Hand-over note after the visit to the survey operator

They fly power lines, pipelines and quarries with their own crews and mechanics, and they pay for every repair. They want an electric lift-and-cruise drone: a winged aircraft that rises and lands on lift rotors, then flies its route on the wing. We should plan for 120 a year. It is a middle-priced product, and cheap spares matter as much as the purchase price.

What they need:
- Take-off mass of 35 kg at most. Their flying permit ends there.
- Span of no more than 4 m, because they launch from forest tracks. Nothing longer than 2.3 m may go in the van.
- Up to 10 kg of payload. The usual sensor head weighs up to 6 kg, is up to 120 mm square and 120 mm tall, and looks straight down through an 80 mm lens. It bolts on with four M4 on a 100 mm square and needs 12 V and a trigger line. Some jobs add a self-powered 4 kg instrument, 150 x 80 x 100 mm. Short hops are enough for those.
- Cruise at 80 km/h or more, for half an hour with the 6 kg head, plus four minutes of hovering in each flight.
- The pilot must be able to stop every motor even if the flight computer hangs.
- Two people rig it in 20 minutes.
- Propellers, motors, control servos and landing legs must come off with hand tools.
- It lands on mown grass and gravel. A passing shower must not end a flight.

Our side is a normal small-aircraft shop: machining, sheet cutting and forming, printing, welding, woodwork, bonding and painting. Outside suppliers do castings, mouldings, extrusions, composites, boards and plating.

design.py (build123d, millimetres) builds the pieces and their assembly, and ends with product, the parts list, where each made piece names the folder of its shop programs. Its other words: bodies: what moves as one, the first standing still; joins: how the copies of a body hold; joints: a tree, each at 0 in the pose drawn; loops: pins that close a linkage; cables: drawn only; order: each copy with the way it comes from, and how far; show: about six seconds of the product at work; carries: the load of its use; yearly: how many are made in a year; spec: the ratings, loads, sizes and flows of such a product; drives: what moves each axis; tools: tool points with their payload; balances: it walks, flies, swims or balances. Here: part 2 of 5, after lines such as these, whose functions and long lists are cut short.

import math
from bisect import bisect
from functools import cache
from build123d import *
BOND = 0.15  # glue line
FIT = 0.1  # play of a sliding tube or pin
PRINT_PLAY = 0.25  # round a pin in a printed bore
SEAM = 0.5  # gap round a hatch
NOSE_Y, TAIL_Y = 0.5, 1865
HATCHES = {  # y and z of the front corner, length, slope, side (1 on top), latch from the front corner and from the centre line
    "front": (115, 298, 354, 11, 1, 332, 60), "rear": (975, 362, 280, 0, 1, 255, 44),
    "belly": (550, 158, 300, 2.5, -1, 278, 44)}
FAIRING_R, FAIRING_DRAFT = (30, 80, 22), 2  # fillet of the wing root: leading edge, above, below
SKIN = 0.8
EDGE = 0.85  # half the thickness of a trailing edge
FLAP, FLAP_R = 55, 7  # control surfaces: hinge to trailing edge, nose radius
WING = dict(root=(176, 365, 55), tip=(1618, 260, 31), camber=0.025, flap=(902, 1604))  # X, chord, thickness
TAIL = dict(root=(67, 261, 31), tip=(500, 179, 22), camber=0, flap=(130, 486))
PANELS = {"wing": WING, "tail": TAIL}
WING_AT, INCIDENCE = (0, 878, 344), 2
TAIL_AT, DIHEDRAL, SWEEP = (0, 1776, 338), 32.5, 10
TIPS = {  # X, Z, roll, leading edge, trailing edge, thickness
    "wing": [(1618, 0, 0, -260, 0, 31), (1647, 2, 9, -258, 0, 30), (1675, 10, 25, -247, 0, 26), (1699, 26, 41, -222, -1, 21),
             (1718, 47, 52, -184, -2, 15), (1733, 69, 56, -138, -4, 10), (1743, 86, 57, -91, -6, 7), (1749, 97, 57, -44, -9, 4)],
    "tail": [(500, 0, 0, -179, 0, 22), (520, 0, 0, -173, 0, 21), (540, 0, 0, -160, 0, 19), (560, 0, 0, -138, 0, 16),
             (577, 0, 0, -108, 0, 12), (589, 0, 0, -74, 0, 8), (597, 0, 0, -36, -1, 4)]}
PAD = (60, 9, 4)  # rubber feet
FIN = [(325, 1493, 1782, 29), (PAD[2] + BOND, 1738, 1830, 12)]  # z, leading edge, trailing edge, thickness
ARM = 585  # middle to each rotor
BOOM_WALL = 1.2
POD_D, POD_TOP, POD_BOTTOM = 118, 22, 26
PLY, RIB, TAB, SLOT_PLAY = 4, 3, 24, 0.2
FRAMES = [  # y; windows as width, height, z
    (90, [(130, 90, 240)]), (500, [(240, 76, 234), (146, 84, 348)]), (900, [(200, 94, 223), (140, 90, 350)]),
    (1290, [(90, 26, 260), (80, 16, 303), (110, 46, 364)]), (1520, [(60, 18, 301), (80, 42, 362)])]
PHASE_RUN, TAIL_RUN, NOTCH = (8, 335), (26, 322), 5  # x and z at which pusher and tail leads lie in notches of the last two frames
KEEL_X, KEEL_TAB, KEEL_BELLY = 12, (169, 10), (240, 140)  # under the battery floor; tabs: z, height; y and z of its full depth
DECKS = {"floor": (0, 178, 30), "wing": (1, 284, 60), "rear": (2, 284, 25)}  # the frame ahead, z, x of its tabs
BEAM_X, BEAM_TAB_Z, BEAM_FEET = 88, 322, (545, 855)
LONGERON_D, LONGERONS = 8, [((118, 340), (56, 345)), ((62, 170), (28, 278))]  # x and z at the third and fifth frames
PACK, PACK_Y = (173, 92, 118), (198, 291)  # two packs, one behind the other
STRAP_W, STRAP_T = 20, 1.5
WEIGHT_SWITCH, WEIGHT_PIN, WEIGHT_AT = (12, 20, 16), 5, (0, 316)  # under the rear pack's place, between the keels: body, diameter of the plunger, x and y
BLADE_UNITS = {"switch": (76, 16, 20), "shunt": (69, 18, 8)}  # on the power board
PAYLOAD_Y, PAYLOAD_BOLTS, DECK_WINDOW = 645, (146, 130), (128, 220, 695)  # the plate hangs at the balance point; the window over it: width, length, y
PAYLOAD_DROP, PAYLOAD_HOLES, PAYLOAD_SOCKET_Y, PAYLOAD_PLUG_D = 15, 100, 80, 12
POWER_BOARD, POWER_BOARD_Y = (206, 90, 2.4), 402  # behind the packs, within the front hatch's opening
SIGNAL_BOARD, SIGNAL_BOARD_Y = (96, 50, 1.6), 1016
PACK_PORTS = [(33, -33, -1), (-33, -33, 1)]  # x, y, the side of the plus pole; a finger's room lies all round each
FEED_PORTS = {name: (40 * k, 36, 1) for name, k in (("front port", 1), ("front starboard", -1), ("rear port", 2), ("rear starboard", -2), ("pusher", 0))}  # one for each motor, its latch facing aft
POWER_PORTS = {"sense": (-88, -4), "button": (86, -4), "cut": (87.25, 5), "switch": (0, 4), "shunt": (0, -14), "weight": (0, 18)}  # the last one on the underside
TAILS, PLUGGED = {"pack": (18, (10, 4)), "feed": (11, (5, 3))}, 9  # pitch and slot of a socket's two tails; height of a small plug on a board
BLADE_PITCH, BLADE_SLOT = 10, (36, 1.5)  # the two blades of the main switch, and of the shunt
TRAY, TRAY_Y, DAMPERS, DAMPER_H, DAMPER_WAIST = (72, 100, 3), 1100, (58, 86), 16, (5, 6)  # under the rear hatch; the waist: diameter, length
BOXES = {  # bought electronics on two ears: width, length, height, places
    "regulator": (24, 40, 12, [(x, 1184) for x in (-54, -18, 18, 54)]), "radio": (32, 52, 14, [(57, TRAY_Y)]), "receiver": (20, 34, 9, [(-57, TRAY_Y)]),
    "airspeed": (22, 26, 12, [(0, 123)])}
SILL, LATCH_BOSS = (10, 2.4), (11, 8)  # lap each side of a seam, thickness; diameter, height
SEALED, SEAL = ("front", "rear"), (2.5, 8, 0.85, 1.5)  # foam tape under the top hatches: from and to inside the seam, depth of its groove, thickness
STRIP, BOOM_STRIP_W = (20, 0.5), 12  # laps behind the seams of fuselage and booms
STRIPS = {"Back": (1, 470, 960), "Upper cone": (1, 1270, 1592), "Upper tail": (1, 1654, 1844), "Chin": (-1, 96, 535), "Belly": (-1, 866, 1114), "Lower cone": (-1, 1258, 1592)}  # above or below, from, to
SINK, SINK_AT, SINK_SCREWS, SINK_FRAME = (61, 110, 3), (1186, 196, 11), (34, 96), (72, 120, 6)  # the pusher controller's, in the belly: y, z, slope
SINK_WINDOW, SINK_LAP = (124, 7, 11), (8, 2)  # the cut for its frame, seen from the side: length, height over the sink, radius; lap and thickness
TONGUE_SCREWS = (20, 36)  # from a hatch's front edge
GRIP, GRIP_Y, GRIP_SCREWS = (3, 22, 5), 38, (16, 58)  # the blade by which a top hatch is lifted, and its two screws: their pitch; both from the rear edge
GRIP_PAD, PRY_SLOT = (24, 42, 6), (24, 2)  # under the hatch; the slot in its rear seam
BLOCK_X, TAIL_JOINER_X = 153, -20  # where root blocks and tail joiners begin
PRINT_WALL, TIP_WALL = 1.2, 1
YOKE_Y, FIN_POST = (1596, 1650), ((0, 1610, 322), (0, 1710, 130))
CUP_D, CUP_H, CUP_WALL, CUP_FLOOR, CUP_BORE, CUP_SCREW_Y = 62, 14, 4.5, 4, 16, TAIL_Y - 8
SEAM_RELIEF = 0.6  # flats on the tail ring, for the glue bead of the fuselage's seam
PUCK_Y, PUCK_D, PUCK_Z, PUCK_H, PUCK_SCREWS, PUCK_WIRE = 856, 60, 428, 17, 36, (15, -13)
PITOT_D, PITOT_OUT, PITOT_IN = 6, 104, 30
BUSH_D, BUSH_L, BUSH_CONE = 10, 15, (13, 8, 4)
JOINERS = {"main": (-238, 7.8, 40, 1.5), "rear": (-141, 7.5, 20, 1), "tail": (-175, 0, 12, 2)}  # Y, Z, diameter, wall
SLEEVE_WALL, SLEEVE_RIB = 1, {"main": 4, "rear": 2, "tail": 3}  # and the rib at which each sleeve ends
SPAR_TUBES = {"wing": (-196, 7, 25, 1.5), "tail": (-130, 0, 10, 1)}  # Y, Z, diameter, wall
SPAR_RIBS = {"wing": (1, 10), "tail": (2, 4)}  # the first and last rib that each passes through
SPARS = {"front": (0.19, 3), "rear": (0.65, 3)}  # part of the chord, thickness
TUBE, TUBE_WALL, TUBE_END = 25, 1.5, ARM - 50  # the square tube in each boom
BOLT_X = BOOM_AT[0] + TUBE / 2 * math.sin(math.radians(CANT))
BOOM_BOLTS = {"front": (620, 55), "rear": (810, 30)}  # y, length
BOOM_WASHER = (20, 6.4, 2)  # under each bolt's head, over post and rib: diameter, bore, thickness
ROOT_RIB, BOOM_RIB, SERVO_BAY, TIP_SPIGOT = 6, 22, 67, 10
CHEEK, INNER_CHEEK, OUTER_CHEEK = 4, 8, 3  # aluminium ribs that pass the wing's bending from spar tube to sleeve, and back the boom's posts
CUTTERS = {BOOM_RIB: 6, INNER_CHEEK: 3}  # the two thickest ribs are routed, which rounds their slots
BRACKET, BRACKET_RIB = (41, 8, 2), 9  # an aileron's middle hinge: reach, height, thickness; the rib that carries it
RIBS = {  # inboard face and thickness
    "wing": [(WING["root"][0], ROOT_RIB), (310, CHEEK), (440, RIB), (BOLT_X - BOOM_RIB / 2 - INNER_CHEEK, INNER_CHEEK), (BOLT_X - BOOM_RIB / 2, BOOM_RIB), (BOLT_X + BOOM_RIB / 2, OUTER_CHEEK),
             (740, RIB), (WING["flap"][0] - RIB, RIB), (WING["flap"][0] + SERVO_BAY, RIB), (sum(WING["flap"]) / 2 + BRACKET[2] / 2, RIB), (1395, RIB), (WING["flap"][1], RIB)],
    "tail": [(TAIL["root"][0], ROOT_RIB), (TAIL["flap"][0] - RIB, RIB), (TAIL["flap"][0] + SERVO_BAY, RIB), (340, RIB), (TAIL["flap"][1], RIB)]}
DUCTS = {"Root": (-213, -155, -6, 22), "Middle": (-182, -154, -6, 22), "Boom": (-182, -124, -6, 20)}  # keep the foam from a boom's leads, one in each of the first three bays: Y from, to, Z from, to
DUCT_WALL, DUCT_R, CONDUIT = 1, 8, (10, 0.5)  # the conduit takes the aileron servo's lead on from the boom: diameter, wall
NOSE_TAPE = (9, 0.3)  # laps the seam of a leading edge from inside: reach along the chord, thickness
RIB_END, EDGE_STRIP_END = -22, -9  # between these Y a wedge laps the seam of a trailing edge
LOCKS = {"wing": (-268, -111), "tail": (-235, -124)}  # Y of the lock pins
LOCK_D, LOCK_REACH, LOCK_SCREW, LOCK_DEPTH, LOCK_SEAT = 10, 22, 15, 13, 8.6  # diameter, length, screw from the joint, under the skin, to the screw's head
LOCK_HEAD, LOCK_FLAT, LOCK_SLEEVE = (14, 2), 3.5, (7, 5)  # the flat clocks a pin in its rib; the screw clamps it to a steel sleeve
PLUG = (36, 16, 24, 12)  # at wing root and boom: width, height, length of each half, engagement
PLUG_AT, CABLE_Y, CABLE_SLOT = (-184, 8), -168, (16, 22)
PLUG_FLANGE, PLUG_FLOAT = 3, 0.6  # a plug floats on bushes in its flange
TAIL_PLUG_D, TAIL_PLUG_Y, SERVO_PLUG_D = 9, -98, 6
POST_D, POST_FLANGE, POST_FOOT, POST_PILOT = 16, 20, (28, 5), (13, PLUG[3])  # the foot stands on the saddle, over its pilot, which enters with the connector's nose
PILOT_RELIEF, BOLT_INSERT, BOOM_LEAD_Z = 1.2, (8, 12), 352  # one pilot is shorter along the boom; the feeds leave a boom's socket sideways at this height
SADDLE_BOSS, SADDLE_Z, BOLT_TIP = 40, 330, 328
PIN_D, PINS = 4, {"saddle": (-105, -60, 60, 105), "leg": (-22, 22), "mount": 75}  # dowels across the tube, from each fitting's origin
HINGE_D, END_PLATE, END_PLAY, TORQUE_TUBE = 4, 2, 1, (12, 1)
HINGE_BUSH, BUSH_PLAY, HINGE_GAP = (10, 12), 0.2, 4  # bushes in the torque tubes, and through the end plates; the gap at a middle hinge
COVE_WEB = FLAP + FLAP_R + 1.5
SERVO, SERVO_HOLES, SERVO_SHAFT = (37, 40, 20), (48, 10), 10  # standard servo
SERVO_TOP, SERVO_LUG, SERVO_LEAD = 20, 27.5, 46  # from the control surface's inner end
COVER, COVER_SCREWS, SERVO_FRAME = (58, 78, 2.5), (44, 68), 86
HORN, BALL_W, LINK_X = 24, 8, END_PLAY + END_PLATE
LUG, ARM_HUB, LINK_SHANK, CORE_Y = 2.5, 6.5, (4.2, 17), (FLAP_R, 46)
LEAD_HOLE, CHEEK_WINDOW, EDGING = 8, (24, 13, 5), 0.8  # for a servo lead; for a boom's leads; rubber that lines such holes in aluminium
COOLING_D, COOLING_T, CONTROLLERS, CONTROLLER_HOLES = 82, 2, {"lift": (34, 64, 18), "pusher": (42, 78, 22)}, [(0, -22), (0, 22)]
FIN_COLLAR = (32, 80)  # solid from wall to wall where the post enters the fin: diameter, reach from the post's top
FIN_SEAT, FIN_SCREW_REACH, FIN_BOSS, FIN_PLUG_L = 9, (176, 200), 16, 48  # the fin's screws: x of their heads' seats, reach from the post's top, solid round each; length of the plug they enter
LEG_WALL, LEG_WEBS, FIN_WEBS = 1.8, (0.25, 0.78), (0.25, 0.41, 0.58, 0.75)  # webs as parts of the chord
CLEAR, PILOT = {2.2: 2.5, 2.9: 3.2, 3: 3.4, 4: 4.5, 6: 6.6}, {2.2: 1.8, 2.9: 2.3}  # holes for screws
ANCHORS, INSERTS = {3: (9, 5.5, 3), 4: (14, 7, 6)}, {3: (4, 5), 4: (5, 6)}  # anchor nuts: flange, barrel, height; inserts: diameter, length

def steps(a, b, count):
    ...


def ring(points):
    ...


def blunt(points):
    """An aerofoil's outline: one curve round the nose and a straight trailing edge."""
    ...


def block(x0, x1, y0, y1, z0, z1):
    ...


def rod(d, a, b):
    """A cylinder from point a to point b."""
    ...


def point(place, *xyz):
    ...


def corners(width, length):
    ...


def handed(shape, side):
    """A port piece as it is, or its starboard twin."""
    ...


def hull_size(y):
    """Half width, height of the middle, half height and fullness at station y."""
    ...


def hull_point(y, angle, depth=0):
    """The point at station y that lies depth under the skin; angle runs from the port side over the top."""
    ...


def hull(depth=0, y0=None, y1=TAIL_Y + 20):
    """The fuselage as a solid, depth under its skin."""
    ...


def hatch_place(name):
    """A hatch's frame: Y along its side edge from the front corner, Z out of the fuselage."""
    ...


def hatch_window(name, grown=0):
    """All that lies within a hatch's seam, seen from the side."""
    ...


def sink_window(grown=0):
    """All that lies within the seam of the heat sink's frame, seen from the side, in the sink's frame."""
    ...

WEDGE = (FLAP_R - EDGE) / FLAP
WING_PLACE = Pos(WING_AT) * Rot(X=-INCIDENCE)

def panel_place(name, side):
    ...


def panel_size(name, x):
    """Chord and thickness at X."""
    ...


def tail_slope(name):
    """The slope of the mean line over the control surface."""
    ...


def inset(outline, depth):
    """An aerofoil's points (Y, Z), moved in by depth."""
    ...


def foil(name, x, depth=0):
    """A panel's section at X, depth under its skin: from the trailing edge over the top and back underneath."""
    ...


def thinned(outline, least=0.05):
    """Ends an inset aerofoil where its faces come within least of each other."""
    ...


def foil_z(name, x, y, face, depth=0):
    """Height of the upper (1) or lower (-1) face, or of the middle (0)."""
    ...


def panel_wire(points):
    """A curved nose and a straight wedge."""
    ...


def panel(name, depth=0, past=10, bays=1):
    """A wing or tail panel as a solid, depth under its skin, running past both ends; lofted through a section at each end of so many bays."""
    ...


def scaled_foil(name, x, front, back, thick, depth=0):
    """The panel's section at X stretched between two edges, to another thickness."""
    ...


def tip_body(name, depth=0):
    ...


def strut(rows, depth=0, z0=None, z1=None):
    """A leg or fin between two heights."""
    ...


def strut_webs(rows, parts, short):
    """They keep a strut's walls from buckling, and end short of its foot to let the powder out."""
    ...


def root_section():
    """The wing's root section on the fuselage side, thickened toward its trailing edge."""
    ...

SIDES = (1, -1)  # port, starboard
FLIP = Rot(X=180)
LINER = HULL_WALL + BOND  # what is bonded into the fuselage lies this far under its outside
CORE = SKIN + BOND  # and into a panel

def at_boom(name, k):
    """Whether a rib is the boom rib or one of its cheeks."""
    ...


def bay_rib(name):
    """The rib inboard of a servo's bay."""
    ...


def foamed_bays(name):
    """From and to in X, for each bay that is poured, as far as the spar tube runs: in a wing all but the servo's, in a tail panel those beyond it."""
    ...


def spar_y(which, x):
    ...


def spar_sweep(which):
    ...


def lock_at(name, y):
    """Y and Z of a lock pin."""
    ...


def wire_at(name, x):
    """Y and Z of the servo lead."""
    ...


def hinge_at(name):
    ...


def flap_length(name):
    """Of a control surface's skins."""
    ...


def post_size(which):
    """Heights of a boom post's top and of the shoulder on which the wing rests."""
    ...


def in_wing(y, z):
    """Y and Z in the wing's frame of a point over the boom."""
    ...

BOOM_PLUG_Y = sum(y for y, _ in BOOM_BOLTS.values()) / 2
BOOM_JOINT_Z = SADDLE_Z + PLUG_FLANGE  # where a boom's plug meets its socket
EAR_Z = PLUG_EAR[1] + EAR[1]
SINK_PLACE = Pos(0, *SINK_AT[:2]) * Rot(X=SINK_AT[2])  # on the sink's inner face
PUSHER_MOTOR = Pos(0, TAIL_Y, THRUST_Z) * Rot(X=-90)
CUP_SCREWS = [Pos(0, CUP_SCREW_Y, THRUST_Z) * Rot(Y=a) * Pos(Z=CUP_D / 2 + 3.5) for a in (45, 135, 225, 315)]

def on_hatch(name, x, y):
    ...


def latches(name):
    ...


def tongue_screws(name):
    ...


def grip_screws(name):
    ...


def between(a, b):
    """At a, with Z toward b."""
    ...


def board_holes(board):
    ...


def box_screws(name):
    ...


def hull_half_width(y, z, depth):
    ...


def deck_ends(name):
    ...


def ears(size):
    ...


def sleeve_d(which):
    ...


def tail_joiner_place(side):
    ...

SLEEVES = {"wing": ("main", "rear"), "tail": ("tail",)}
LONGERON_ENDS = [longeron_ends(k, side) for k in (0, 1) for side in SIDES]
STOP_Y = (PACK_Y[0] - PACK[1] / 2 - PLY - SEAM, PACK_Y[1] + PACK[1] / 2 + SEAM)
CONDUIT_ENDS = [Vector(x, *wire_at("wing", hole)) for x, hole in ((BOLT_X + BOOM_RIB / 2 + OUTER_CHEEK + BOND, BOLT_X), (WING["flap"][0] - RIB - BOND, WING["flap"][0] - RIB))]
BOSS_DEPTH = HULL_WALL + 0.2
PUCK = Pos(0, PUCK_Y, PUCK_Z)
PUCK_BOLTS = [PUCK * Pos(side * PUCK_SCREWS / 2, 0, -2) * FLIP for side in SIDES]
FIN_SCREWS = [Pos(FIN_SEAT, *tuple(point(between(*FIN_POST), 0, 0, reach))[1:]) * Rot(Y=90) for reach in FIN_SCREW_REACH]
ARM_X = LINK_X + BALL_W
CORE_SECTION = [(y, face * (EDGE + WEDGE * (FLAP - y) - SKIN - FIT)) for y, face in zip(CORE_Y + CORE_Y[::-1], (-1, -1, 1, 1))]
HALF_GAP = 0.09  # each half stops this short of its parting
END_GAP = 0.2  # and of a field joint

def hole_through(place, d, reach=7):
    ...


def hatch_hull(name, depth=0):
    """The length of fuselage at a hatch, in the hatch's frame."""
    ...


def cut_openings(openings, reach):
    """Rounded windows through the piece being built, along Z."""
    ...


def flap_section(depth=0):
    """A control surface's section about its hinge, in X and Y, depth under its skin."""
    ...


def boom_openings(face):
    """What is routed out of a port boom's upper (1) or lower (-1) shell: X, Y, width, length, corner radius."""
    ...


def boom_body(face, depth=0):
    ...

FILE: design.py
@cache
def boom_shell(face):
    with BuildPart() as shell:
        add(boom_body(face))
        add(block(-POD_D, POD_D, -2 * ARM, 2 * ARM, *sorted((face * HALF_GAP, face * 80))), mode=Mode.INTERSECT)
        add(boom_body(face, BOOM_WALL), mode=Mode.SUBTRACT)
        add(cut_openings(boom_openings(face), 80), mode=Mode.SUBTRACT)
    return shell.part


def make_boom_shell(face, side=1):
    return handed(boom_shell(face), side)


# ---------------------------------------------------------------- inside the fuselage

UP, DOWN = (Align.CENTER, Align.CENTER, Align.MIN), (Align.CENTER, Align.CENTER, Align.MAX)


def make_frame(k):
    """A bulkhead, drawn in x and z. The first meets a steep wall and fits closer."""
    y, windows = FRAMES[k]
    rim = [hull_point(y + PLY * (k > 1), angle, LINER if k else LINER - BOND / 2) for angle in steps(-90, 270, 32)[:-1]]
    with BuildPart() as frame:
        with BuildSketch():
            add(Face(ring([(p.X, p.Z) for p in rim])))
            for width, height, z in windows:
                with Locations((0, z)):
                    RectangleRounded(width, height, min(0.4 * height, 30), mode=Mode.SUBTRACT)
            for ahead, z, x in DECKS.values():
                if k - ahead in (0, 1):
                    with Locations(*((side * x, z + PLY / 2) for side in SIDES)):
                        Rectangle(TAB + SLOT_PLAY, PLY + SLOT_PLAY, mode=Mode.SUBTRACT)
            if k < 2:
                with Locations(*((side * KEEL_X, KEEL_TAB[0]) for side in SIDES)):
                    Rectangle(PLY + SLOT_PLAY, KEEL_TAB[1] + SLOT_PLAY, mode=Mode.SUBTRACT)
            if k > 2:
                for x, z in [(n * PHASE_RUN[0], PHASE_RUN[1]) for n in (-1, 0, 1)] + [(side * TAIL_RUN[0], TAIL_RUN[1]) for side in SIDES]:
                    SlotCenterPoint((x, z + 15), (x, z), NOTCH, mode=Mode.SUBTRACT)
            if k in (1, 2):
                with Locations(*((side * BEAM_X, BEAM_TAB_Z) for side in SIDES)):
                    Rectangle(PLY + SLOT_PLAY, TAB + SLOT_PLAY, mode=Mode.SUBTRACT)
            if k:  # flats for the seam strips
                low, high = min(p.Z for p in rim), max(p.Z for p in rim)
                with Locations((0, (low + high) / 2)):
                    Rectangle(400, high - low - 4 * STRIP[1] - 2 * FIT, mode=Mode.INTERSECT)
            for a, b in LONGERON_ENDS * (k > 1):
                slant = (b - a) / (b.Y - a.Y)
                middle, lean = a + slant * (y + PLY / 2 - a.Y), math.hypot(slant.X, slant.Z)
                with Locations((middle.X, middle.Z)):
                    SlotOverall(LONGERON_D * slant.length + PLY * lean + FIT, LONGERON_D + FIT, math.degrees(math.atan2(slant.Z, slant.X)), mode=Mode.SUBTRACT)
        extrude(amount=PLY)
    return frame.part


def deck_outline(name, half_widths):
    """A deck between its two frames, with two tabs at each end."""
    x, (y0, y1) = DECKS[name][2], deck_ends(name)
    edge = list(zip(half_widths, steps(y0, y1, len(half_widths) - 1)))
    with BuildSketch() as deck:
        with BuildLine():
            Spline(*edge) if len(edge) > 2 else Line(*edge)
            Polyline(edge[-1], (0, y1), (0, y0), edge[0])
        make_face()
        with Locations((x, y0), (x, y1)):
            Rectangle(TAB, 2 * PLY)
        mirror(about=Plane.YZ)
    return deck.sketch


def make_battery_floor():
    with BuildPart() as floor:
        with BuildSketch():
            add(deck_outline("floor", [hull_half_width(y, DECKS["floor"][1], LINER + FIT) for y in steps(*deck_ends("floor"), 12)]))
            with Locations(*((side * PACK[0] / 4, y) for side in SIDES for y in PACK_Y)), GridLocations(0, PACK[1] / 2, 1, 2):
                SlotOverall(52, 22, mode=Mode.SUBTRACT)
            with Locations(*((side * (PACK[0] / 2 + 2), y) for side in SIDES for y in PACK_Y)):
                SlotOverall(STRAP_W + 6, 5, 90, mode=Mode.SUBTRACT)
            with Locations(*((side * PACK[0] / 4, y + PLY / 2) for side in SIDES for y in STOP_Y)):
                Rectangle(TAB + SLOT_PLAY, PLY + SLOT_PLAY, mode=Mode.SUBTRACT)
            with Locations((0, POWER_BOARD_Y)):
                SlotOverall(170, 56, mode=Mode.SUBTRACT)
                with Locations(*board_holes(POWER_BOARD)):
                    Circle(CLEAR[3] / 2, mode=Mode.SUBTRACT)
            with Locations((0, 468)), GridLocations(136, 0, 2, 1):
                SlotOverall(84, 36, mode=Mode.SUBTRACT)
            with Locations(WEIGHT_AT):
                Circle(WEIGHT_PIN / 2 + FIT, mode=Mode.SUBTRACT)
            with Locations(*((p.position.X, p.position.Y) for p in box_screws("airspeed"))):
                Circle(CLEAR[3] / 2, mode=Mode.SUBTRACT)
        extrude(amount=PLY)
    return floor.part


@cache
def make_keel():
    """Carries the packs' weight to the first two frames; drawn in y and z."""
    (y0, y1), top = deck_ends("floor"), DECKS["floor"][1]
    with BuildPart() as keel:
        with BuildSketch():
            Polygon((y0, KEEL_TAB[0] - KEEL_TAB[1] + 1), KEEL_BELLY, (y1, KEEL_BELLY[1]), (y1, top), (y0, top), align=None)
            with Locations((y0, KEEL_TAB[0]), (y1, KEEL_TAB[0])):
                Rectangle(2 * PLY, KEEL_TAB[1])
            with Locations(*((y, top) for y in PACK_Y)):
                SlotOverall(STRAP_W + 10, 4 * STRAP_T, mode=Mode.SUBTRACT)
        extrude(amount=PLY)
    return keel.part


def make_pack_stop():
    with BuildPart() as stop:
        with BuildSketch() as plate:
            Rectangle(PACK[0] - 28, 24, align=(Align.CENTER, Align.MIN))
            fillet(plate.vertices().group_by(Axis.Y)[-1], 10)
            with GridLocations(PACK[0] / 2, 0, 2, 1):
                Rectangle(TAB, 2 * PLY)
        extrude(amount=PLY)
    return stop.part


def make_wing_deck():
    with BuildPart() as deck:
        with BuildSketch():
            add(deck_outline("wing", [BEAM_X + 12] * 2))
            with Locations((0, DECK_WINDOW[2])):
                RectangleRounded(*DECK_WINDOW[:2], 6, mode=Mode.SUBTRACT)
            with Locations((0, PAYLOAD_Y)), Locations(*corners(*PAYLOAD_BOLTS)):
                Circle(CLEAR[4] / 2, mode=Mode.SUBTRACT)
            with Locations(*((0, y) for y in BEAM_FEET)):
                SlotOverall(130, 44, mode=Mode.SUBTRACT)
                with GridLocations(2 * BEAM_X, 0, 2, 1):
                    Rectangle(PLY + SLOT_PLAY, TAB + SLOT_PLAY, mode=Mode.SUBTRACT)
        extrude(amount=PLY)
    return deck.part


def make_rear_deck():
    with BuildPart() as deck:
        with BuildSketch():
            add(deck_outline("rear", [70, 78]))
            with Locations((0, 945), (0, 1248)):
                RectangleRounded(112, 56, 20, mode=Mode.SUBTRACT)
            with Locations((0, TRAY_Y)):
                RectangleRounded(80, 62, 12, mode=Mode.SUBTRACT)
                with Locations(*corners(*DAMPERS)):
                    Circle(CLEAR[3] / 2, mode=Mode.SUBTRACT)
            with Locations((0, SIGNAL_BOARD_Y)):
                SlotOverall(66, 32, mode=Mode.SUBTRACT)
                with Locations(*board_holes(SIGNAL_BOARD)):
                    Circle(CLEAR[3] / 2, mode=Mode.SUBTRACT)
            with Locations(*((p.position.X, p.position.Y) for name in BOXES if name != "airspeed" for p in box_screws(name))):
                Circle(CLEAR[3] / 2, mode=Mode.SUBTRACT)
        extrude(amount=PLY)
    return deck.part


def make_beam():
    """Carries both sleeves between the second and third frames; drawn in y and z."""
    (y0, y1), foot = deck_ends("wing"), DECKS["wing"][1] + PLY
    with BuildPart() as beam:
        with BuildSketch():
            Polygon((y0, foot), (y1, foot), (y1, 350), (760, 378), (670, 390), (610, 390), (y0, 350), align=None)
            with Locations((y0, BEAM_TAB_Z), (y1, BEAM_TAB_Z)):
                Rectangle(2 * PLY, TAB)
            with Locations(*((y, foot) for y in BEAM_FEET)):
                Rectangle(TAB, 2 * PLY)
            for which in ("main", "rear"):
                with Locations(tuple(point(WING_PLACE, 0, *JOINERS[which][:2]))[1:]):
                    Circle((sleeve_d(which) + FIT) / 2, mode=Mode.SUBTRACT)
            with Locations((693, 340)):
                RectangleRounded(42, 70, 16, mode=Mode.SUBTRACT)
            with Locations((560, 324), (820, 322)):
                SlotOverall(84, 40, mode=Mode.SUBTRACT)
        extrude(amount=PLY)
    return beam.part


def seal_band(name, wider):
    """The band inside a hatch's seam in which its seal lies, on the groove's floor."""
    with BuildPart() as band:
        add(hatch_hull(name, LINER + SEAL[2] - SEAL[3]))
        add(hatch_window(name, wider - SEAL[0]), mode=Mode.INTERSECT)
        add(hatch_hull(name, LINER + SEAL[2]), mode=Mode.SUBTRACT)
        add(hatch_window(name, -wider - SEAL[1]), mode=Mode.SUBTRACT)
    return band.part


def make_hatch_seal(name):
    """Drawn free: the hatch squeezes it by a third."""
    return seal_band(name, 0)


def make_seam_strip(name):
    """Bonded half into the port shell, it guides and laps the starboard one."""
    face, y0, y1 = STRIPS[name]
    sections = []
    for y in steps(y0, y1, round((y1 - y0) / 30)):
        spread = math.degrees(math.asin(STRIP[0] / 2 / hull_size(y)[0]))
        outer, inner = ([hull_point(y, 90 * face + a, depth) for a in steps(-spread, spread, 4)] for depth in (LINER, LINER + STRIP[1]))
        sections.append(Wire([Edge.make_spline(outer), Edge.make_line(outer[-1], inner[-1]), Edge.make_spline(inner[::-1]), Edge.make_line(inner[0], outer[0])]))
    return Solid.make_loft(sections)


def make_sink_frame():
    """Bonded flush into the belly, which it laps from inside; the heat sink is screwed to it from outside."""
    belly = lambda depth: SINK_PLACE.inverse() * hull(depth, SINK_AT[0] - 100 - depth, SINK_AT[0] + 100 + depth)
    with BuildPart() as rebate:
        add(sink_window(SINK_LAP[0] + 1))
        add(belly(LINER), mode=Mode.SUBTRACT)
        add(sink_window(-BOND), mode=Mode.SUBTRACT)
    with BuildPart() as hollow:
        add(belly(LINER + SINK_LAP[1]))
        with BuildSketch(Plane.XY.offset(SINK_FRAME[2])):
            RectangleRounded(*SINK_FRAME[:2], 8)
        extrude(amount=-20, mode=Mode.SUBTRACT)
    with BuildPart() as frame:
        add(belly(0))
        add(sink_window(SINK_LAP[0]), mode=Mode.INTERSECT)
        add(rebate.part, mode=Mode.SUBTRACT)
        add(hollow.part, mode=Mode.SUBTRACT)
        with BuildSketch():
            RectangleRounded(SINK[0] + 2 * PRINT_PLAY, SINK[1] + 2 * PRINT_PLAY, 3)
        extrude(amount=-20, mode=Mode.SUBTRACT)
        with BuildSketch():
            RectangleRounded(CONTROLLERS["pusher"][0] + 4, CONTROLLERS["pusher"][1] + 6, 3)
            with Locations(*corners(*SINK_SCREWS)):
                Circle(INSERTS[3][0] / 2)
        extrude(amount=SINK_FRAME[2], mode=Mode.SUBTRACT)
    return frame.part


def make_sill(name):
    """The ledge that a hatch lies on, with a boss for each latch screw and, on top, a groove for the seal."""
    length, latch_y, latch_x = (HATCHES[name][k] for k in (2, 5, 6))
    seats = [hatch_place(name).inverse() * place * Pos(Z=-BOSS_DEPTH) for place in latches(name)]
    with BuildPart() as opening:
        add(hatch_window(name, -SILL[0]))
        with BuildSketch(), Locations((0, length)), GridLocations(2 * latch_x, 0, 2, 1):
            SlotCenterToCenter(2 * (length - latch_y), 2 * LATCH_BOSS[0], 90)
        extrude(amount=200, mode=Mode.SUBTRACT)
    with BuildPart() as sill:
        add(hatch_hull(name, LINER))
        add(hatch_window(name, SILL[0]), mode=Mode.INTERSECT)
        add(hatch_hull(name, LINER + SILL[1]), mode=Mode.SUBTRACT)
        add(opening.part, mode=Mode.SUBTRACT)
        if name in SEALED:
            add(seal_band(name, SEAM), mode=Mode.SUBTRACT)
        with Locations(*seats):
            with Locations((0, 0, -SILL[1] / 2)):
                Cylinder(LATCH_BOSS[0] / 2, LATCH_BOSS[1] - SILL[1] / 2, align=DOWN)
            Cylinder(INSERTS[4][0] / 2, 3 * LATCH_BOSS[1], mode=Mode.SUBTRACT)
    return sill.part


def make_tongue(name):
    """Screwed under a hatch's front edge; its lip hooks under the sill."""
    back, pad, lip = hatch_place(name).inverse(), LINER, LINER + SILL[1] + 0.3
    front, rear = TONGUE_SCREWS[0] - 5, TONGUE_SCREWS[1] + 5
    profile = [(front, pad), ((front + rear) / 2, pad), (rear, pad), (rear, pad + 6), (front, pad + 7), (-4, lip + 2.5), (-4, lip + 0.8), (-1, lip), (2, lip), (front - 1, lip + 1.6)]
    with BuildPart() as tongue:
        with BuildSketch(Plane.YZ):
            Polygon(*(tuple(point(back * on_hatch(name, 0, y), 0, 0, -depth))[1:] for y, depth in profile[::-1]), align=None)
        extrude(amount=8, both=True)
        add([hole_through(back * place, PILOT[2.2], 12) for place in tongue_screws(name)], mode=Mode.SUBTRACT)
    return tongue.part


def make_grip(name):
    """A pad that is bedded in sealant and screwed under a hatch; its blade stands up through it."""
    back, y = hatch_place(name).inverse(), HATCHES[name][2] - GRIP_Y
    crown = (back * on_hatch(name, 0, y)).position
    with BuildPart() as grip:
        with BuildSketch(Plane.XY.offset(crown.Z - LINER - GRIP_PAD[2])), Locations((0, y + GRIP[1] / 2 + 4)):
            RectangleRounded(*GRIP_PAD[:2], 4, align=(Align.CENTER, Align.MAX))
        extrude(amount=2 * GRIP_PAD[2])
        add(hatch_hull(name, LINER), mode=Mode.INTERSECT)
        with BuildSketch(Plane.YZ), Locations((y, crown.Z)):
            RectangleRounded(GRIP[1], 2 * GRIP[2], 2)
        extrude(amount=GRIP[0] / 2, both=True)
        add([hole_through(back * place, PILOT[2.2], 12) for place in grip_screws(name)], mode=Mode.SUBTRACT)
    return grip.part


def root_plug_body(depth, x0, x1):
    """The room in the root fairing between two stations, depth under its skin."""
    draft = math.tan(math.radians(FAIRING_DRAFT))
    return Solid.make_loft([blunt([(x, y, z) for y, z in thinned(inset(root_section(), depth - (WING["root"][0] - x) * draft), 0.5)]) for x in (x0, x1)], ruled=True)


def lock_bosses(name, x0, x1):
    """Blocks round a panel's lock pins and screws, on the fuselage's side of the joint."""
    return [block(x0, x1, y - 8, y + 8, z - 8, z + 30) for y, z in (lock_at(name, y) for y in LOCKS[name])]


def lock_bores(name):
    seam, bores = PANELS[name]["root"][0], []
    for y, z in (lock_at(name, y) for y in LOCKS[name]):
        x, seat = seam - LOCK_SCREW, z + LOCK_SEAT
        bores += [rod(LOCK_D + 2 * PRINT_PLAY, (seam - LOCK_REACH - 2, y, z), (seam, y, z)), Solid.make_cone(LOCK_D / 2, LOCK_D / 2 + 1, 1, Plane((seam - 1, y, z), z_dir=(1, 0, 0)))]
        bores += [rod(LOCK_SLEEVE[0] + FIT, (x, y, z), (x, y, seat)), rod(7.6, (x, y, seat), (x, y, seat + 30))]
    return bores


@cache
def root_block():
    face = WING["root"][0] - END_GAP
    tubes = [(JOINERS[which][:2], sleeve_d(which)) for which in ("main", "rear")]
    with BuildPart() as pockets:
        add(root_plug_body(LINER + 2, BLOCK_X - 1, face - 2.5))
        add(block(0, face, -400, -32, -50, 50), mode=Mode.INTERSECT)
        add(lock_bosses("wing", 0, face), mode=Mode.SUBTRACT)
        add([block(0, face, y - d / 3, y + d / 3, -50, 50) for (y, _), d in tubes], mode=Mode.SUBTRACT)
        with BuildSketch(Plane.YZ):
            for yz, d in tubes:
                with Locations(yz):
                    Circle(d / 2 + 2.5)
        extrude(amount=face, mode=Mode.SUBTRACT)
        with BuildSketch(Plane.YZ.offset(face)), Locations(PLUG_AT):
            RectangleRounded(PLUG[0] + 28, PLUG[1] + 8, 6)
        extrude(amount=-PLUG_FLANGE - EAR_Z - INSERTS[3][1] - 1, mode=Mode.SUBTRACT)
    with BuildPart() as root:
        add(root_plug_body(LINER, BLOCK_X, face))
        add(block(0, face + 1, -400, -12, -50, 50), mode=Mode.INTERSECT)
        add(pockets.part, mode=Mode.SUBTRACT)
        with BuildSketch(Plane.YZ):
            for yz, d in tubes:
                with Locations(yz):
                    Circle(d / 2 + FIT)
            with Locations(PLUG_AT):
                Rectangle(PLUG[0] + 0.4, PLUG[1] + 0.4)
                with Locations(*ears(PLUG)):
                    Circle(INSERTS[3][0] / 2)
        extrude(amount=face + 1, mode=Mode.SUBTRACT)
        with BuildSketch(Plane.YZ.offset(face)), Locations(PLUG_AT):
            RectangleRounded(PLUG[0] + 22, PLUG[1] + 2, 3)
        extrude(amount=-PLUG_FLANGE - EAR_Z, mode=Mode.SUBTRACT)
        for bore in lock_bores("wing"):
            add(bore, mode=Mode.SUBTRACT)
    return root.part


def make_root_block(side):
    """Closes a root fairing: seats for both sleeves, the lock pins and the socket, which is screwed in from outside."""
    return handed(root_block(), side)


def make_yoke():
    """Joins the two tail joiners and the fin's post, and spreads their load into the tail cone."""
    d, y0, y1 = JOINERS["tail"][2], *YOKE_Y
    starts = [tail_joiner_place(side) for side in SIDES] + [between(*FIN_POST)]
    with BuildPart() as spider:
        with Locations(*starts), Locations((0, 0, -10)):
            Cylinder(d / 2 + 3, 100, align=UP)
        with Locations((0, y0 + 8, TAIL_AT[2] - 4)):
            Box(30, 28, 32)
        add(hull(LINER + 1, y0 - 20, y1 + 20), mode=Mode.INTERSECT)
    with BuildPart() as yoke:
        add(hull(LINER, y0, y1))
        add(hull(LINER + 2, y0 - 10, y1 + 10), mode=Mode.SUBTRACT)
        add(spider.part)
        with Locations(*starts):
            Cylinder(d / 2 + FIT, 110, align=UP, mode=Mode.SUBTRACT)
    return yoke.part

def make_tail_ring():
    """The seat of the pusher's cup in the end of the tail cone."""
    floor = TAIL_Y - CUP_H
    flats = [hull_point(y, 90 * face, LINER + SEAM_RELIEF) for face in (-1, 1) for y in (floor - 5, TAIL_Y + 2)[::-face]]
    with BuildPart() as seat:
        add(hull(LINER, floor - 3, TAIL_Y - END_GAP))
        with Locations(PUSHER_MOTOR):
            CounterBoreHole(CUP_D / 2 - CUP_WALL, CUP_D / 2 + FIT, CUP_H, 30)
        with Locations(*CUP_SCREWS):
            Cylinder(3.1, 10, align=UP, mode=Mode.SUBTRACT)
            Cylinder(CLEAR[3] / 2, 10, mode=Mode.SUBTRACT)
        with BuildSketch(Plane.YZ):
            Polygon(*((p.Y, p.Z) for p in flats), align=None)
        extrude(amount=CUP_D, both=True, mode=Mode.INTERSECT)
    return seat.part


def tail_cone():
    """The fuselage's end with a glue line round it."""
    return hull(-BOND, FIN[0][1] - 40, TAIL_Y)


@cache
def tail_root():
    seam = TAIL["root"][0]
    face = seam - END_GAP

    def flared(depth, x0, x1):
        sections = []
        for x in steps(x0, x1, 4):
            flare, (chord, thick) = ((seam - x) / 40) ** 2, panel_size("tail", x)
            sections.append(blunt([(x, *p) for p in scaled_foil("tail", seam, -chord - 8 * flare, 3 * flare, thick + 6 * flare, depth)]))
        return Solid.make_loft(sections)

    tubes = [(JOINERS["tail"][0], JOINERS["tail"][2]), (TAIL_PLUG_Y, TAIL_PLUG_D)]
    with BuildPart() as pockets:
        add(flared(2, 5, face - 2))
        add(block(0, seam, -400, -36, -50, 50), mode=Mode.INTERSECT)
        add(lock_bosses("tail", seam - LOCK_REACH - 1, seam), mode=Mode.SUBTRACT)
        add([rod(d + 5, (0, y, 0), (seam, y, 0)) for y, d in tubes], mode=Mode.SUBTRACT)
    with BuildPart() as root:
        add(flared(0, 10, face))
        add(pockets.part, mode=Mode.SUBTRACT)
        add(panel_place("tail", 1).inverse() * tail_cone(), mode=Mode.SUBTRACT)
        for bore in [rod(d + 2 * FIT, (0, y, 0), (seam, y, 0)) for y, d in tubes] + lock_bores("tail"):
            add(bore, mode=Mode.SUBTRACT)
    return root.part


def make_tail_root(side):
    return handed(tail_root(), side)


def make_fin():
    """The lower fin, which is also the rear leg. It stands on its post's end, so that the screws only keep it on and straight."""
    post, d = between(*FIN_POST), JOINERS["tail"][2]
    reach = math.dist(*FIN_POST)
    with BuildPart() as pockets:
        add(strut(FIN, PRINT_WALL, FIN[0][0] + 1, FIN[1][0] + 4))
        with Locations(post):
            Cylinder(d / 2 + 1.6, reach + 3, align=UP, mode=Mode.SUBTRACT)
            Cylinder(FIN_COLLAR[0] / 2, FIN_COLLAR[1], align=UP, mode=Mode.SUBTRACT)
        add([hole_through(place, FIN_BOSS, 30) for place in FIN_SCREWS], mode=Mode.SUBTRACT)
        add(strut_webs(FIN, FIN_WEBS, 18), mode=Mode.SUBTRACT)
    with BuildPart() as fin:
        add(strut(FIN))
        add(pockets.part, mode=Mode.SUBTRACT)
        add(tail_cone(), mode=Mode.SUBTRACT)
        with Locations(post):
            Cylinder(d / 2 + FIT, FIN_POST_LENGTH, align=UP, mode=Mode.SUBTRACT)
        with Locations(*FIN_SCREWS):
            Cylinder(4, 10, align=UP, mode=Mode.SUBTRACT)
            Cylinder(CLEAR[4] / 2, FIN_SEAT, align=DOWN, mode=Mode.SUBTRACT)
    return fin.part


def make_fin_post():
    """Drilled on its port side for the fin's screws."""
    back = between(*FIN_POST).inverse()
    with BuildPart() as post:
        add(make_joiner("tail", FIN_POST_LENGTH))
        add([back * hole_through(place, CLEAR[4], FIN_SEAT) for place in FIN_SCREWS], mode=Mode.SUBTRACT)
    return post.part


def make_fin_plug():
    """Bonded into the post's lower end and tapped for the fin's screws; drawn in the post's frame."""
    back, (d, wall) = between(*FIN_POST).inverse(), JOINERS["tail"][2:]
    with BuildPart() as plug:
        with Locations((0, 0, FIN_POST_LENGTH)):
            Cylinder(d / 2 - wall - FIT, FIN_PLUG_L, align=DOWN)
        add([back * hole_through(place, 4, 20) for place in FIN_SCREWS], mode=Mode.SUBTRACT)
    return plug.part


def make_foot_pad():
    with BuildPart() as pad:
        with BuildSketch():
            Ellipse(PAD[1] / 2, PAD[0] / 2)
        extrude(amount=PAD[2])
    return pad.part


def make_puck_base():
    with BuildPart() as base:
        with Locations(PUCK):
            Cylinder(PUCK_D / 2 - 2, 16, align=DOWN)
            with Locations(PUCK_WIRE):
                Hole(4)
        add(hull(-BOND, PUCK_Y - 80, PUCK_Y + 80), mode=Mode.SUBTRACT)
        with Locations(*PUCK_BOLTS):
            Cylinder(3.2, 16, align=UP, mode=Mode.SUBTRACT)
            Cylinder(CLEAR[3] / 2, 10, mode=Mode.SUBTRACT)
    return base.part


def make_nose_bush():
    """Z points forward, from the nose."""
    with BuildPart() as bush:
        Cylinder((BUSH_D - FIT) / 2, BUSH_L, align=DOWN)
        Cone(BUSH_CONE[0] / 2, BUSH_CONE[1] / 2, BUSH_CONE[2], align=UP)
        chamfer(bush.edges().group_by(Axis.Z)[0], 0.5)
        Hole((PITOT_D + FIT) / 2)
    return bush.part


def make_tray():
    with BuildPart() as tray:
        with BuildSketch():
            RectangleRounded(*TRAY[:2], 7)
            RectangleRounded(24, 60, 12 - FIT, mode=Mode.SUBTRACT)
            with Locations(*corners(*DAMPERS)):
                Circle(CLEAR[3] / 2, mode=Mode.SUBTRACT)
        extrude(amount=TRAY[2])
    return tray.part


def make_payload_plate():
    """Takes a payload with four M4 from below, into anchor nuts on a 100 square."""
    with BuildPart() as plate:
        with BuildSketch():
            front, rear = -PAYLOAD_BOLTS[1] / 2 - 8, PAYLOAD_SOCKET_Y + PAYLOAD_PLUG_D / 2 + 7
            with Locations((0, (front + rear) / 2)):
                RectangleRounded(PAYLOAD_BOLTS[0] + 16, rear - front, 8)
            Circle(42, mode=Mode.SUBTRACT)
            with Locations((0, PAYLOAD_SOCKET_Y)):
                Circle(PAYLOAD_PLUG_D / 2 + FIT, mode=Mode.SUBTRACT)
            with Locations(*corners(*PAYLOAD_BOLTS), *corners(PAYLOAD_HOLES, PAYLOAD_HOLES)):
                Circle(CLEAR[4] / 2, mode=Mode.SUBTRACT)
        extrude(amount=PLY)
    return plate.part


def bare_board(size, slots=()):
    with BuildPart() as board:
        with BuildSketch():
            RectangleRounded(*size[:2], 3)
            with Locations(*board_holes(size)):
                Circle(1.6, mode=Mode.SUBTRACT)
            for spot, slot in slots:
                with Locations(spot):
                    SlotOverall(*slot, mode=Mode.SUBTRACT)
        extrude(amount=size[2])
    return board.part


def make_power_board():
    sockets = [("pack", port) for port in PACK_PORTS] + [("feed", port) for port in FEED_PORTS.values()]
    tails = [((x + end * TAILS[kind][0] / 2, y), TAILS[kind][1]) for kind, (x, y, _) in sockets for end in (-1, 1)]
    blades = [((x, y + end * BLADE_PITCH / 2), BLADE_SLOT) for x, y in (POWER_PORTS[name] for name in BLADE_UNITS) for end in (-1, 1)]
    return bare_board(POWER_BOARD, tails + blades)


def make_signal_board():
    return bare_board(SIGNAL_BOARD)


# ---------------------------------------------------------------- inside wings and tail

def rib_holes(name, k):
    """The round holes of a rib: Y, Z, diameter."""
    x, thick = RIBS[name][k]
    inner, outer = PANELS[name]["flap"]
    holes = [(*JOINERS[which][:2], sleeve_d(which) + FIT) for which in SLEEVES[name] if k < SLEEVE_RIB[which]]
    if SPAR_RIBS[name][0] <= k <= SPAR_RIBS[name][1]:
        holes.append((*SPAR_TUBES[name][:2], SPAR_TUBES[name][2] + 2 * FIT))
    if k == 0:
        holes += [(*lock_at(name, y), LOCK_D + FIT) for y in LOCKS[name]]
        holes += [(PLUG_AT[0] + y, PLUG_AT[1], INSERTS[3][0]) for y, _ in ears(PLUG)] if name == "wing" else [(TAIL_PLUG_Y, 0, TAIL_PLUG_D + FIT)]
    elif x < inner and (name == "tail" or x > BOLT_X or at_boom(name, k)):
        holes.append((*wire_at(name, BOLT_X if at_boom(name, k) else x), SERVO_PLUG_D + FIT if k == bay_rib(name) else LEAD_HOLE if at_boom(name, k) else CONDUIT[0] + 3 * FIT))
    if inner == x + thick or outer == x:
        holes.append((*hinge_at(name), HINGE_D + FIT))
    return holes


def rib_slots(name, k):
    """The half laps of a rib, open downward: Y, top, width."""
    x, thick = RIBS[name][k]
    if name == "tail" or k in (0, len(RIBS[name]) - 1):
        return []
    middle = x + thick / 2
    return [(spar_y(which, middle), foil_z(name, middle, spar_y(which, middle), 0), lap_width(which, web, thick)) for which, (_, web) in SPARS.items()]


def lap_width(which, crossing, own):
    return crossing / math.cos(spar_sweep(which)) + own * math.tan(spar_sweep(which)) + SLOT_PLAY


def rib_windows(name, k, end):
    """Lightening holes wherever a rib has room: Y, Z, length, height."""
    x, thick = RIBS[name][k]
    if k in ((0, bay_rib(name), SPAR_RIBS[name][1]) if name == "wing" else (bay_rib(name) + 1,)):  # these end a core, and keep the foam from root, servo and wing tip
        return []
    taken = [(y, d) for y, _, d in rib_holes(name, k) + rib_slots(name, k)] + [(-panel_size(name, x)[0], 16), (end, 0)]
    taken += [(JOINERS[which][0], sleeve_d(which)) for which in SLEEVES[name] if k == SLEEVE_RIB[which]]
    if at_boom(name, k) or (name == "wing" and k == bay_rib(name) + 1):  # these stay whole behind the front spar, which also closes the servo's bay
        taken.append((spar_y("front", x) / 2, -spar_y("front", x)))
    elif name == "wing" and x < BOLT_X:
        taken.append((CABLE_Y, PLUG[0] + 12))
    elif name == "wing" and k == BRACKET_RIB:
        taken.append((-FLAP, 2 * BRACKET[0]))
    spans, windows = sorted((y - d / 2 - 7, y + d / 2 + 7) for y, d in taken), []
    for a, b in ((max(span[1] for span in spans[: i + 1]), spans[i + 1][0]) for i in range(len(spans) - 1)):
        b = min(b, -FLAP - 10)
        if b - a > 16:
            top, bottom = (pick(foil_z(name, x + thick, y, face, 7) for y in (a + 4, b - 4)) for face, pick in ((1, min), (-1, max)))
            windows += [((a + b) / 2, (top + bottom) / 2, b - a, min(top - bottom, b - a - 1))] * (top - bottom > 6)
    return windows


@cache
def make_rib(name, k):
    """Drawn in Y and Z of its panel; the same on both sides."""
    x, thick = RIBS[name][k]
    inner, outer = PANELS[name]["flap"]
    end = -COVE_WEB - RIB if inner <= x < outer else RIB_END
    with BuildSketch() as relief:  # for the tape in the leading edge
        with Locations((NOSE_TAPE[0] + 3 - panel_size(name, x + thick)[0], 0)):
            Rectangle(40, 80, align=(Align.MAX, Align.CENTER))
        add(Face(panel_wire([Vector(p) for p in foil(name, x + thick, CORE + NOSE_TAPE[1] + FIT)])), mode=Mode.SUBTRACT)
    with BuildPart() as rib:
        with BuildSketch():
            add(Face(panel_wire([Vector(p) for p in foil(name, x + thick, CORE)])))
            add(relief.sketch, mode=Mode.SUBTRACT)
            with Locations((end, 0)):
                Rectangle(200, 200, align=(Align.MIN, Align.CENTER), mode=Mode.SUBTRACT)
            for y, z, d in rib_holes(name, k):
                with Locations((y, z)):
                    Circle(d / 2, mode=Mode.SUBTRACT)
            for y, z in (lock_at(name, y) for y in LOCKS[name] if k == 0):
                with Locations((y, z + LOCK_FLAT + FIT / 2)):
                    Rectangle(LOCK_D, 2, align=(Align.CENTER, Align.MIN))
            for y, z, length, height in rib_windows(name, k, end):
                with Locations((y, z)):
                    SlotOverall(length, height, mode=Mode.SUBTRACT)
            for y, top, width in rib_slots(name, k):
                if thick in CUTTERS:  # no narrower than the cutter; the spar lies against its rear flank
                    routed = max(width, CUTTERS[thick] + SLOT_PLAY)
                    with Locations((y + (width - routed) / 2, top)):
                        SlotCenterPoint((0, -30), (0, 0), routed, mode=Mode.SUBTRACT)
                else:
                    with Locations((y, top)):
                        Rectangle(width, 60, align=(Align.CENTER, Align.MAX), mode=Mode.SUBTRACT)
            if name == "wing" and k == 0:
                with Locations(PLUG_AT):
                    Rectangle(PLUG[0] + 2 * PLUG_FLOAT, PLUG[1] + 2 * PLUG_FLOAT, mode=Mode.SUBTRACT)
            elif name == "wing" and x < BOLT_X and not at_boom(name, k):
                with Locations((CABLE_Y, PLUG_AT[1])):
                    SlotOverall(CABLE_SLOT[1], CABLE_SLOT[0], 90, mode=Mode.SUBTRACT)
            if thick == INNER_CHEEK:
                with Locations(in_wing(BOOM_PLUG_Y, BOOM_LEAD_Z)):
                    RectangleRounded(*CHEEK_WINDOW, mode=Mode.SUBTRACT)
            if thick == BOOM_RIB:  # seats of the posts, of their washers and of the socket's ears; room for the socket
                seats = [(y, post_size(which)[1], POST_FLANGE + 7) for which, (y, _) in BOOM_BOLTS.items()]
                seats += [(BOOM_PLUG_Y, z, width) for z, width in ((BOOM_JOINT_Z + EAR_Z, PLUG[0] + 27), (BOOM_JOINT_Z + PLUG[2] + 3, PLUG[0] + 1))]
                for y, z, width in seats:
                    with Locations(Location(in_wing(y, z), INCIDENCE)):
                        RectangleRounded(width, 60, CUTTERS[thick] / 2 + FIT, align=(Align.CENTER, Align.MAX), mode=Mode.SUBTRACT)
                for which, (y, _) in BOOM_BOLTS.items():
                    with Locations(Location(in_wing(y, post_size(which)[0]), INCIDENCE)):
                        RectangleRounded(BOOM_WASHER[0] + 7, 20, CUTTERS[thick] / 2 + FIT, align=(Align.CENTER, Align.MIN), mode=Mode.SUBTRACT)
        extrude(amount=thick)
        if thick == BOOM_RIB:
            add([rod(POST_D + 2 * FIT, *ends) for ends in post_bores()] + [rod(INSERTS[3][0], *ends) for ends in insert_bores()], mode=Mode.SUBTRACT)
    return rib.part


def post_bores():
    """The axes of the boom posts in their rib, from above."""
    return [[(*in_wing(y, z), BOOM_RIB / 2) for z in (post_size(which)[0] + 2, post_size(which)[1] - 1)] for which, (y, _) in BOOM_BOLTS.items()]


def insert_bores():
    """And of the inserts for the boom's socket, from below."""
    seat = BOOM_JOINT_Z + EAR_Z
    return [[(*in_wing(BOOM_PLUG_Y + y, z), BOOM_RIB / 2) for z in (seat - 1, seat + INSERTS[3][1] + 0.5)] for y, _ in ears(PLUG)]


def spar_holes():
    """X of the lightening holes in both spars. From the servo's bay on there are none: there the spars wall the foam in."""
    middles = [x + thick / 2 for x, thick in RIBS["wing"][: bay_rib("wing") + 1]]
    return [x for a, b in zip(middles, middles[1:]) for x in steps(a, b, max(round((b - a) / 50), 1))[1:-1]]


@cache
def make_spar(which):
    """A shear web, drawn along its own length; the ribs drop into its slots."""
    web, stretch, ribs = SPARS[which][1], 1 / math.cos(spar_sweep(which)), RIBS["wing"]
    gap = web / 2 * math.tan(spar_sweep(which))
    xs = [sum(ribs[0]) + gap, *(x + thick / 2 for x, thick in ribs[1:-1]), ribs[-1][0] - gap]
    height = lambda x, face: face * min(face * foil_z("wing", x, spar_y(which, x) + edge * web / 2, face, CORE) for edge in (-1, 1))
    middle = lambda x: foil_z("wing", x, spar_y(which, x), 0)
    with BuildPart() as spar:
        with BuildSketch():
            Polygon(*((x * stretch, height(x, face)) for face in (-1, 1) for x in xs[::-face]), align=None)
            for x, (_, thick) in zip(xs[1:-1], ribs[1:-1]):
                with Locations((x * stretch, middle(x))):
                    Rectangle(lap_width(which, thick, web), 60, align=(Align.CENTER, Align.MIN), mode=Mode.SUBTRACT)
            for x in spar_holes():
                with Locations((x * stretch, middle(x))):
                    Circle(round(height(x, 1) - height(x, -1)) / 4, mode=Mode.SUBTRACT)
        extrude(amount=web)
    return spar.part


def make_cove_web(name):
    """Closes a panel ahead of its control surface."""
    inner, outer = PANELS[name]["flap"]
    top, bottom = (face * min(face * foil_z(name, outer, -COVE_WEB - back, face, CORE - FIT) for back in (0, RIB)) for face in (1, -1))
    with BuildPart() as web:
        with BuildSketch(), Locations((inner, bottom)):
            Rectangle(outer - inner, top - bottom, align=Align.MIN)
            if name == "wing":
                with Locations(((outer - inner) / 2, hinge_at(name)[1] - bottom)):
                    Rectangle(RIB, BRACKET[1] + SLOT_PLAY, mode=Mode.SUBTRACT)
        extrude(amount=RIB)
    return web.part


def nose_band(name, outer, inner, reach):
    """What lies in a panel's leading edge between two depths under its skin, from the root to the last rib."""
    ends = (PANELS[name]["root"][0] + END_GAP, sum(RIBS[name][-1]))
    with BuildPart() as band:
        with BuildSketch():
            Polygon(*((x, -400) for x in ends), *((x, reach - panel_size(name, x)[0]) for x in ends[::-1]), align=None)
        extrude(amount=30, both=True)
        add(panel(name, outer), mode=Mode.INTERSECT)
        add(panel(name, inner, 20), mode=Mode.SUBTRACT)
    return band.part


@cache
def nose_tape(name):
    return nose_band(name, CORE, CORE + NOSE_TAPE[1], NOSE_TAPE[0])


def make_nose_tape(name, side):
    """Laid wet round the ribs' noses; both skins close on it."""
    return handed(nose_tape(name), side)


def edge_strip_section(name):
    corners = zip((RIB_END + BOND, EDGE_STRIP_END, EDGE_STRIP_END, RIB_END + BOND), (-1, -1, 1, 1))
    return [(y, face * (EDGE - WEDGE * y - CORE) - tail_slope(name) * y) for y, face in corners]


def edge_strip_length(name):
    return PANELS[name]["flap"][0] - PANELS[name]["root"][0] - 2 * END_GAP


@cache
def make_edge_strip(name):
    """A wedge in the trailing edge, from the root to the control surface; both skins are bonded to it."""
    with BuildPart() as strip:
        with BuildSketch(Plane.YZ):
            Polygon(*edge_strip_section(name), align=None)
        extrude(amount=edge_strip_length(name) / 2, both=True)
    return strip.part


def duct_ends(which):
    a, b = foamed_bays("wing")[list(DUCTS).index(which)]
    return a + BOND, b - BOND


def duct_section(which, depth=0):
    y0, y1, z0, z1 = DUCTS[which]
    with BuildSketch() as section, Locations(((y0 + y1) / 2, (z0 + z1) / 2)):
        RectangleRounded(y1 - y0 - 2 * depth, z1 - z0 - 2 * depth, DUCT_R - depth)
    return section.sketch


@cache
def make_duct(which):
    """Bonded between two ribs, round their openings; drawn in Y and Z of the wing. The wide ones hold the leads' spare length."""
    start, end = duct_ends(which)
    outside, inside = duct_section(which), duct_section(which, DUCT_WALL)
    with BuildPart() as duct:
        with BuildSketch():
            add(outside)
            add(inside, mode=Mode.SUBTRACT)
        extrude(amount=end - start)
    return duct.part


def core_rooms(name):
    """What stands in a panel's foam: tubes, lock pins' heads, ducts, conduit and tape."""
    ribs, root = RIBS[name], PANELS[name]["root"][0]
    along = lambda d, yz, x0, x1: rod(d + 2 * BOND, (x0, *yz), (x1, *yz))
    rooms = [along(sleeve_d(which), JOINERS[which][:2], root, ribs[SLEEVE_RIB[which]][0] + 1) for which in SLEEVES[name]]
    rooms.append(along(SPAR_TUBES[name][2], SPAR_TUBES[name][:2], ribs[SPAR_RIBS[name][0]][0] - BOND / 2, sum(ribs[SPAR_RIBS[name][1]])))
    if name == "wing":
        rooms += [along(LOCK_HEAD[0], lock_at(name, y), root, sum(ribs[0]) + LOCK_HEAD[1] + BOND) for y in LOCKS[name]]
        for which, (a, b) in zip(DUCTS, foamed_bays(name)):
            rooms.append(Solid.extrude(Plane.YZ.offset(a) * duct_section(which, -BOND).face(), (b - a, 0, 0)))
        a, b = CONDUIT_ENDS
        rooms.append(rod(CONDUIT[0] + 2 * BOND, a - (b - a).normalized(), b + (b - a).normalized()))
    return rooms + [nose_band(name, SKIN / 2, CORE + NOSE_TAPE[1] + FIT, NOSE_TAPE[0] + BOND)]


@cache
def panel_core(name, outer=False):
    """A wing's inner core fills it from the root to the servo's bay. Beyond that the loads are low, and the outer core fills only the box round the spar tube."""
    ribs, spars, servo = RIBS[name], SPARS if name == "wing" else {}, bay_rib(name)
    first, last = (0, servo) if spars and not outer else (servo + 1, SPAR_RIBS[name][1])
    ends = (sum(ribs[first]) + BOND, ribs[last][0] - BOND)
    with BuildSketch() as bays:
        if outer:
            Polygon(*((x, spar_y("front", x)) for x in ends), *((x, spar_y("rear", x)) for x in ends[::-1]), align=None)
        else:
            with Locations((ends[0], RIB_END if spars else -COVE_WEB - RIB - BOND)):
                Rectangle(ends[1] - ends[0], 400, align=(Align.MIN, Align.MAX))
        for x, thick in ribs[first + 1 : last]:
            with Locations((x + thick / 2, 0)):
                Rectangle(thick + 2 * BOND, 1000, mode=Mode.SUBTRACT)
        for which, (_, web) in spars.items():
            with Locations((0, spar_y(which, 0))):
                Rectangle(4000, web + 2 * BOND, math.degrees(spar_sweep(which)), mode=Mode.SUBTRACT)
    runners = []  # the foam runs from bay to bay through the windows of ribs and spars
    for k, (x, thick) in list(enumerate(ribs))[first + 1 : last]:
        y, z, *_ = next(window for window in rib_windows(name, 4 if at_boom(name, k) else k, -COVE_WEB - RIB) if not outer or window[0] > spar_y("front", x))
        runners.append(rod(5, (x - 1, y, z), (x + thick + 1, y, z)))
    for which, x in ((which, x) for which in spars for x in spar_holes() if not outer):
        y = spar_y(which, x)
        runners.append(rod(5, *((x, y + end * 4, foil_z(name, x, y, 0)) for end in (-1, 1))))
    with BuildPart() as core:
        extrude(bays.sketch, amount=60, both=True)
        add(panel(name, CORE), mode=Mode.INTERSECT)
        add(runners)
        for room in core_rooms(name):
            add(room, mode=Mode.SUBTRACT)
    return core.part.solids().sort_by(SortBy.VOLUME)[-1]


def make_panel_core(name, side, outer=False):
    """Rigid foam, poured bay by bay through the lower skin while the closed panel lies in its moulds."""
    return handed(panel_core(name, outer), side)


def make_hinge_bracket():
    """Drawn about the hinge line, in Y and Z of the wing."""
    with BuildPart() as bracket:
        with BuildSketch():
            SlotCenterPoint(((BRACKET[1] / 2 - BRACKET[0]) / 2, 0), (0, 0), BRACKET[1])
            Circle((HINGE_D + FIT) / 2, mode=Mode.SUBTRACT)
        extrude(amount=BRACKET[2])
    return bracket.part


@cache
def tip(name):
    seam = PANELS[name]["tip"][0]
    section = lambda depth, x0, x1, end: Solid.extrude(Face(panel_wire([Vector(x0, *p) for p in foil(name, seam, depth)])), (x1 - x0, 0, 0)) & block(x0, x1, -400, end, -50, 50)
    with BuildPart() as hollow:
        add(tip_body(name, TIP_WALL))
        add(block(seam + 2, TIPS[name][-4][0], -400, 0, -50, 150), mode=Mode.INTERSECT)
    with BuildPart() as cap:
        add(tip_body(name))
        add(hollow.part, mode=Mode.SUBTRACT)
        add(section(CORE, seam - TIP_SPIGOT, seam + 0.5, -16))
        add(section(CORE + 1.5, seam - TIP_SPIGOT - 1, seam + 3, -40), mode=Mode.SUBTRACT)
    return cap.part


def make_tip(name, side):
    return handed(tip(name), side)


@cache
def make_lock_pin():
    """Z runs along the span from the joint; the lock screw crosses it, square to the flat."""
    with BuildPart() as pin:
        with Locations((0, 0, ROOT_RIB)):
            Cylinder(LOCK_D / 2, LOCK_REACH + ROOT_RIB, align=DOWN)
            Cylinder(LOCK_HEAD[0] / 2, LOCK_HEAD[1], align=UP)
        chamfer(pin.edges().group_by(Axis.Z)[0], 1)
        with Locations((LOCK_FLAT, 0, ROOT_RIB)):
            Box(LOCK_D, LOCK_D, LOCK_REACH + ROOT_RIB, align=(Align.MIN, Align.CENTER, Align.MAX), mode=Mode.SUBTRACT)
        with Locations(Plane.YZ.shift_origin((0, 0, -LOCK_SCREW))):
            Hole(2)
    return pin.part


@cache
def make_boom_post(which):
    """A hollow dowel through the wing; its bolt clamps the wide foot to the boom's saddle."""
    top, shoulder = (z - SADDLE_Z for z in post_size(which))
    with BuildPart() as post:
        Cylinder(POST_D / 2, top, align=UP)
        Cylinder(POST_FLANGE / 2, shoulder, align=UP)
        Cylinder(POST_FOOT[0] / 2, POST_FOOT[1], align=UP)
        chamfer(post.edges().group_by(Axis.Z)[-1], 0.4)
        with Locations(FLIP):
            CounterBoreHole(CLEAR[6] / 2, POST_PILOT[0] / 2, POST_PILOT[1] + 0.5)
        Cone(POST_PILOT[0] / 2 + 1, POST_PILOT[0] / 2, 1, align=UP, mode=Mode.SUBTRACT)
    return post.part


def make_flap_core(name):
    """Hard foam that fills a control surface behind its torque tube."""
    with BuildPart() as core:
        with BuildSketch(Plane.YZ):
            Polygon(*CORE_SECTION, align=None)
        extrude(amount=flap_length(name) / 2, both=True)
    return core.part


def flap_end():
    with BuildSketch() as end:
        add(flap_section())
        Circle(HINGE_BUSH[0] / 2, mode=Mode.SUBTRACT)
    return end.sketch


def make_end_plate():
    with BuildPart() as plate:
        extrude(flap_end(), END_PLATE)
    return plate.part


@cache
def make_horn():
    """The inner end plate of a control surface, with its lever."""
    with BuildPart() as horn:
        with BuildSketch():
            add(flap_end())
            Polygon((3, -6), (3, -13), (-3.2, -HORN + 3.2), (3.2, -HORN - 3.2), (24, -4), align=None)
            with Locations((0, -HORN)):
                Circle(3.2 * math.sqrt(2))
                Circle(1.5, mode=Mode.SUBTRACT)
        extrude(amount=END_PLATE)
    return horn.part


@cache
def make_servo_frame():
    with BuildPart() as frame:
        with BuildSketch():
            Rectangle(SERVO_BAY - SLOT_PLAY, SERVO_FRAME)
            RectangleRounded(COVER[0] - 7, SERVO_HOLES[0] + 11, 2, mode=Mode.SUBTRACT)
            with Locations(*corners(*COVER_SCREWS)):
                Circle(CLEAR[3] / 2, mode=Mode.SUBTRACT)
        extrude(amount=RIB)
    return frame.part


@cache
def servo_cover():
    with BuildPart() as cover:
        with BuildSketch(), Locations((SERVO_BAY / 2, 0)):
            RectangleRounded(*COVER[:2], 4)
            with Locations(*corners(*COVER_SCREWS)):
                Circle(CLEAR[3] / 2, mode=Mode.SUBTRACT)
        extrude(amount=-COVER[2])
        with BuildSketch(), Locations((ARM_X + 1.5, SERVO_SHAFT)):
            SlotOverall(30, 5, 90)
        extrude(amount=-COVER[2], mode=Mode.SUBTRACT)
        with Locations(*((SERVO_LUG + LUG, end * (SERVO_HOLES[0] + 0.6) / 2) for end in (-1, 1))):
            Box(10, SERVO_HOLES[0] - SERVO[1], SERVO[2] - 1, align=(Align.MIN, Align.CENTER, Align.MIN))
        with BuildSketch(Plane.YZ), Locations((0, SERVO[2] / 2 + FIT)), Locations(*corners(*SERVO_HOLES)):
            Circle(PILOT[2.9] / 2)
        extrude(amount=SERVO_BAY, mode=Mode.SUBTRACT)
    return cover.part


def make_servo_cover(side):
    """The lid of a servo bay, with two posts for the servo's lugs."""
    return handed(servo_cover(), side)


# ---------------------------------------------------------------- booms and motor seats

def pin_holes(ys, z=0):
    """Holes across a boom for bonded dowels."""
    return [rod(PIN_D + FIT, (-TUBE, y, z), (TUBE, y, z)) for y in ys]
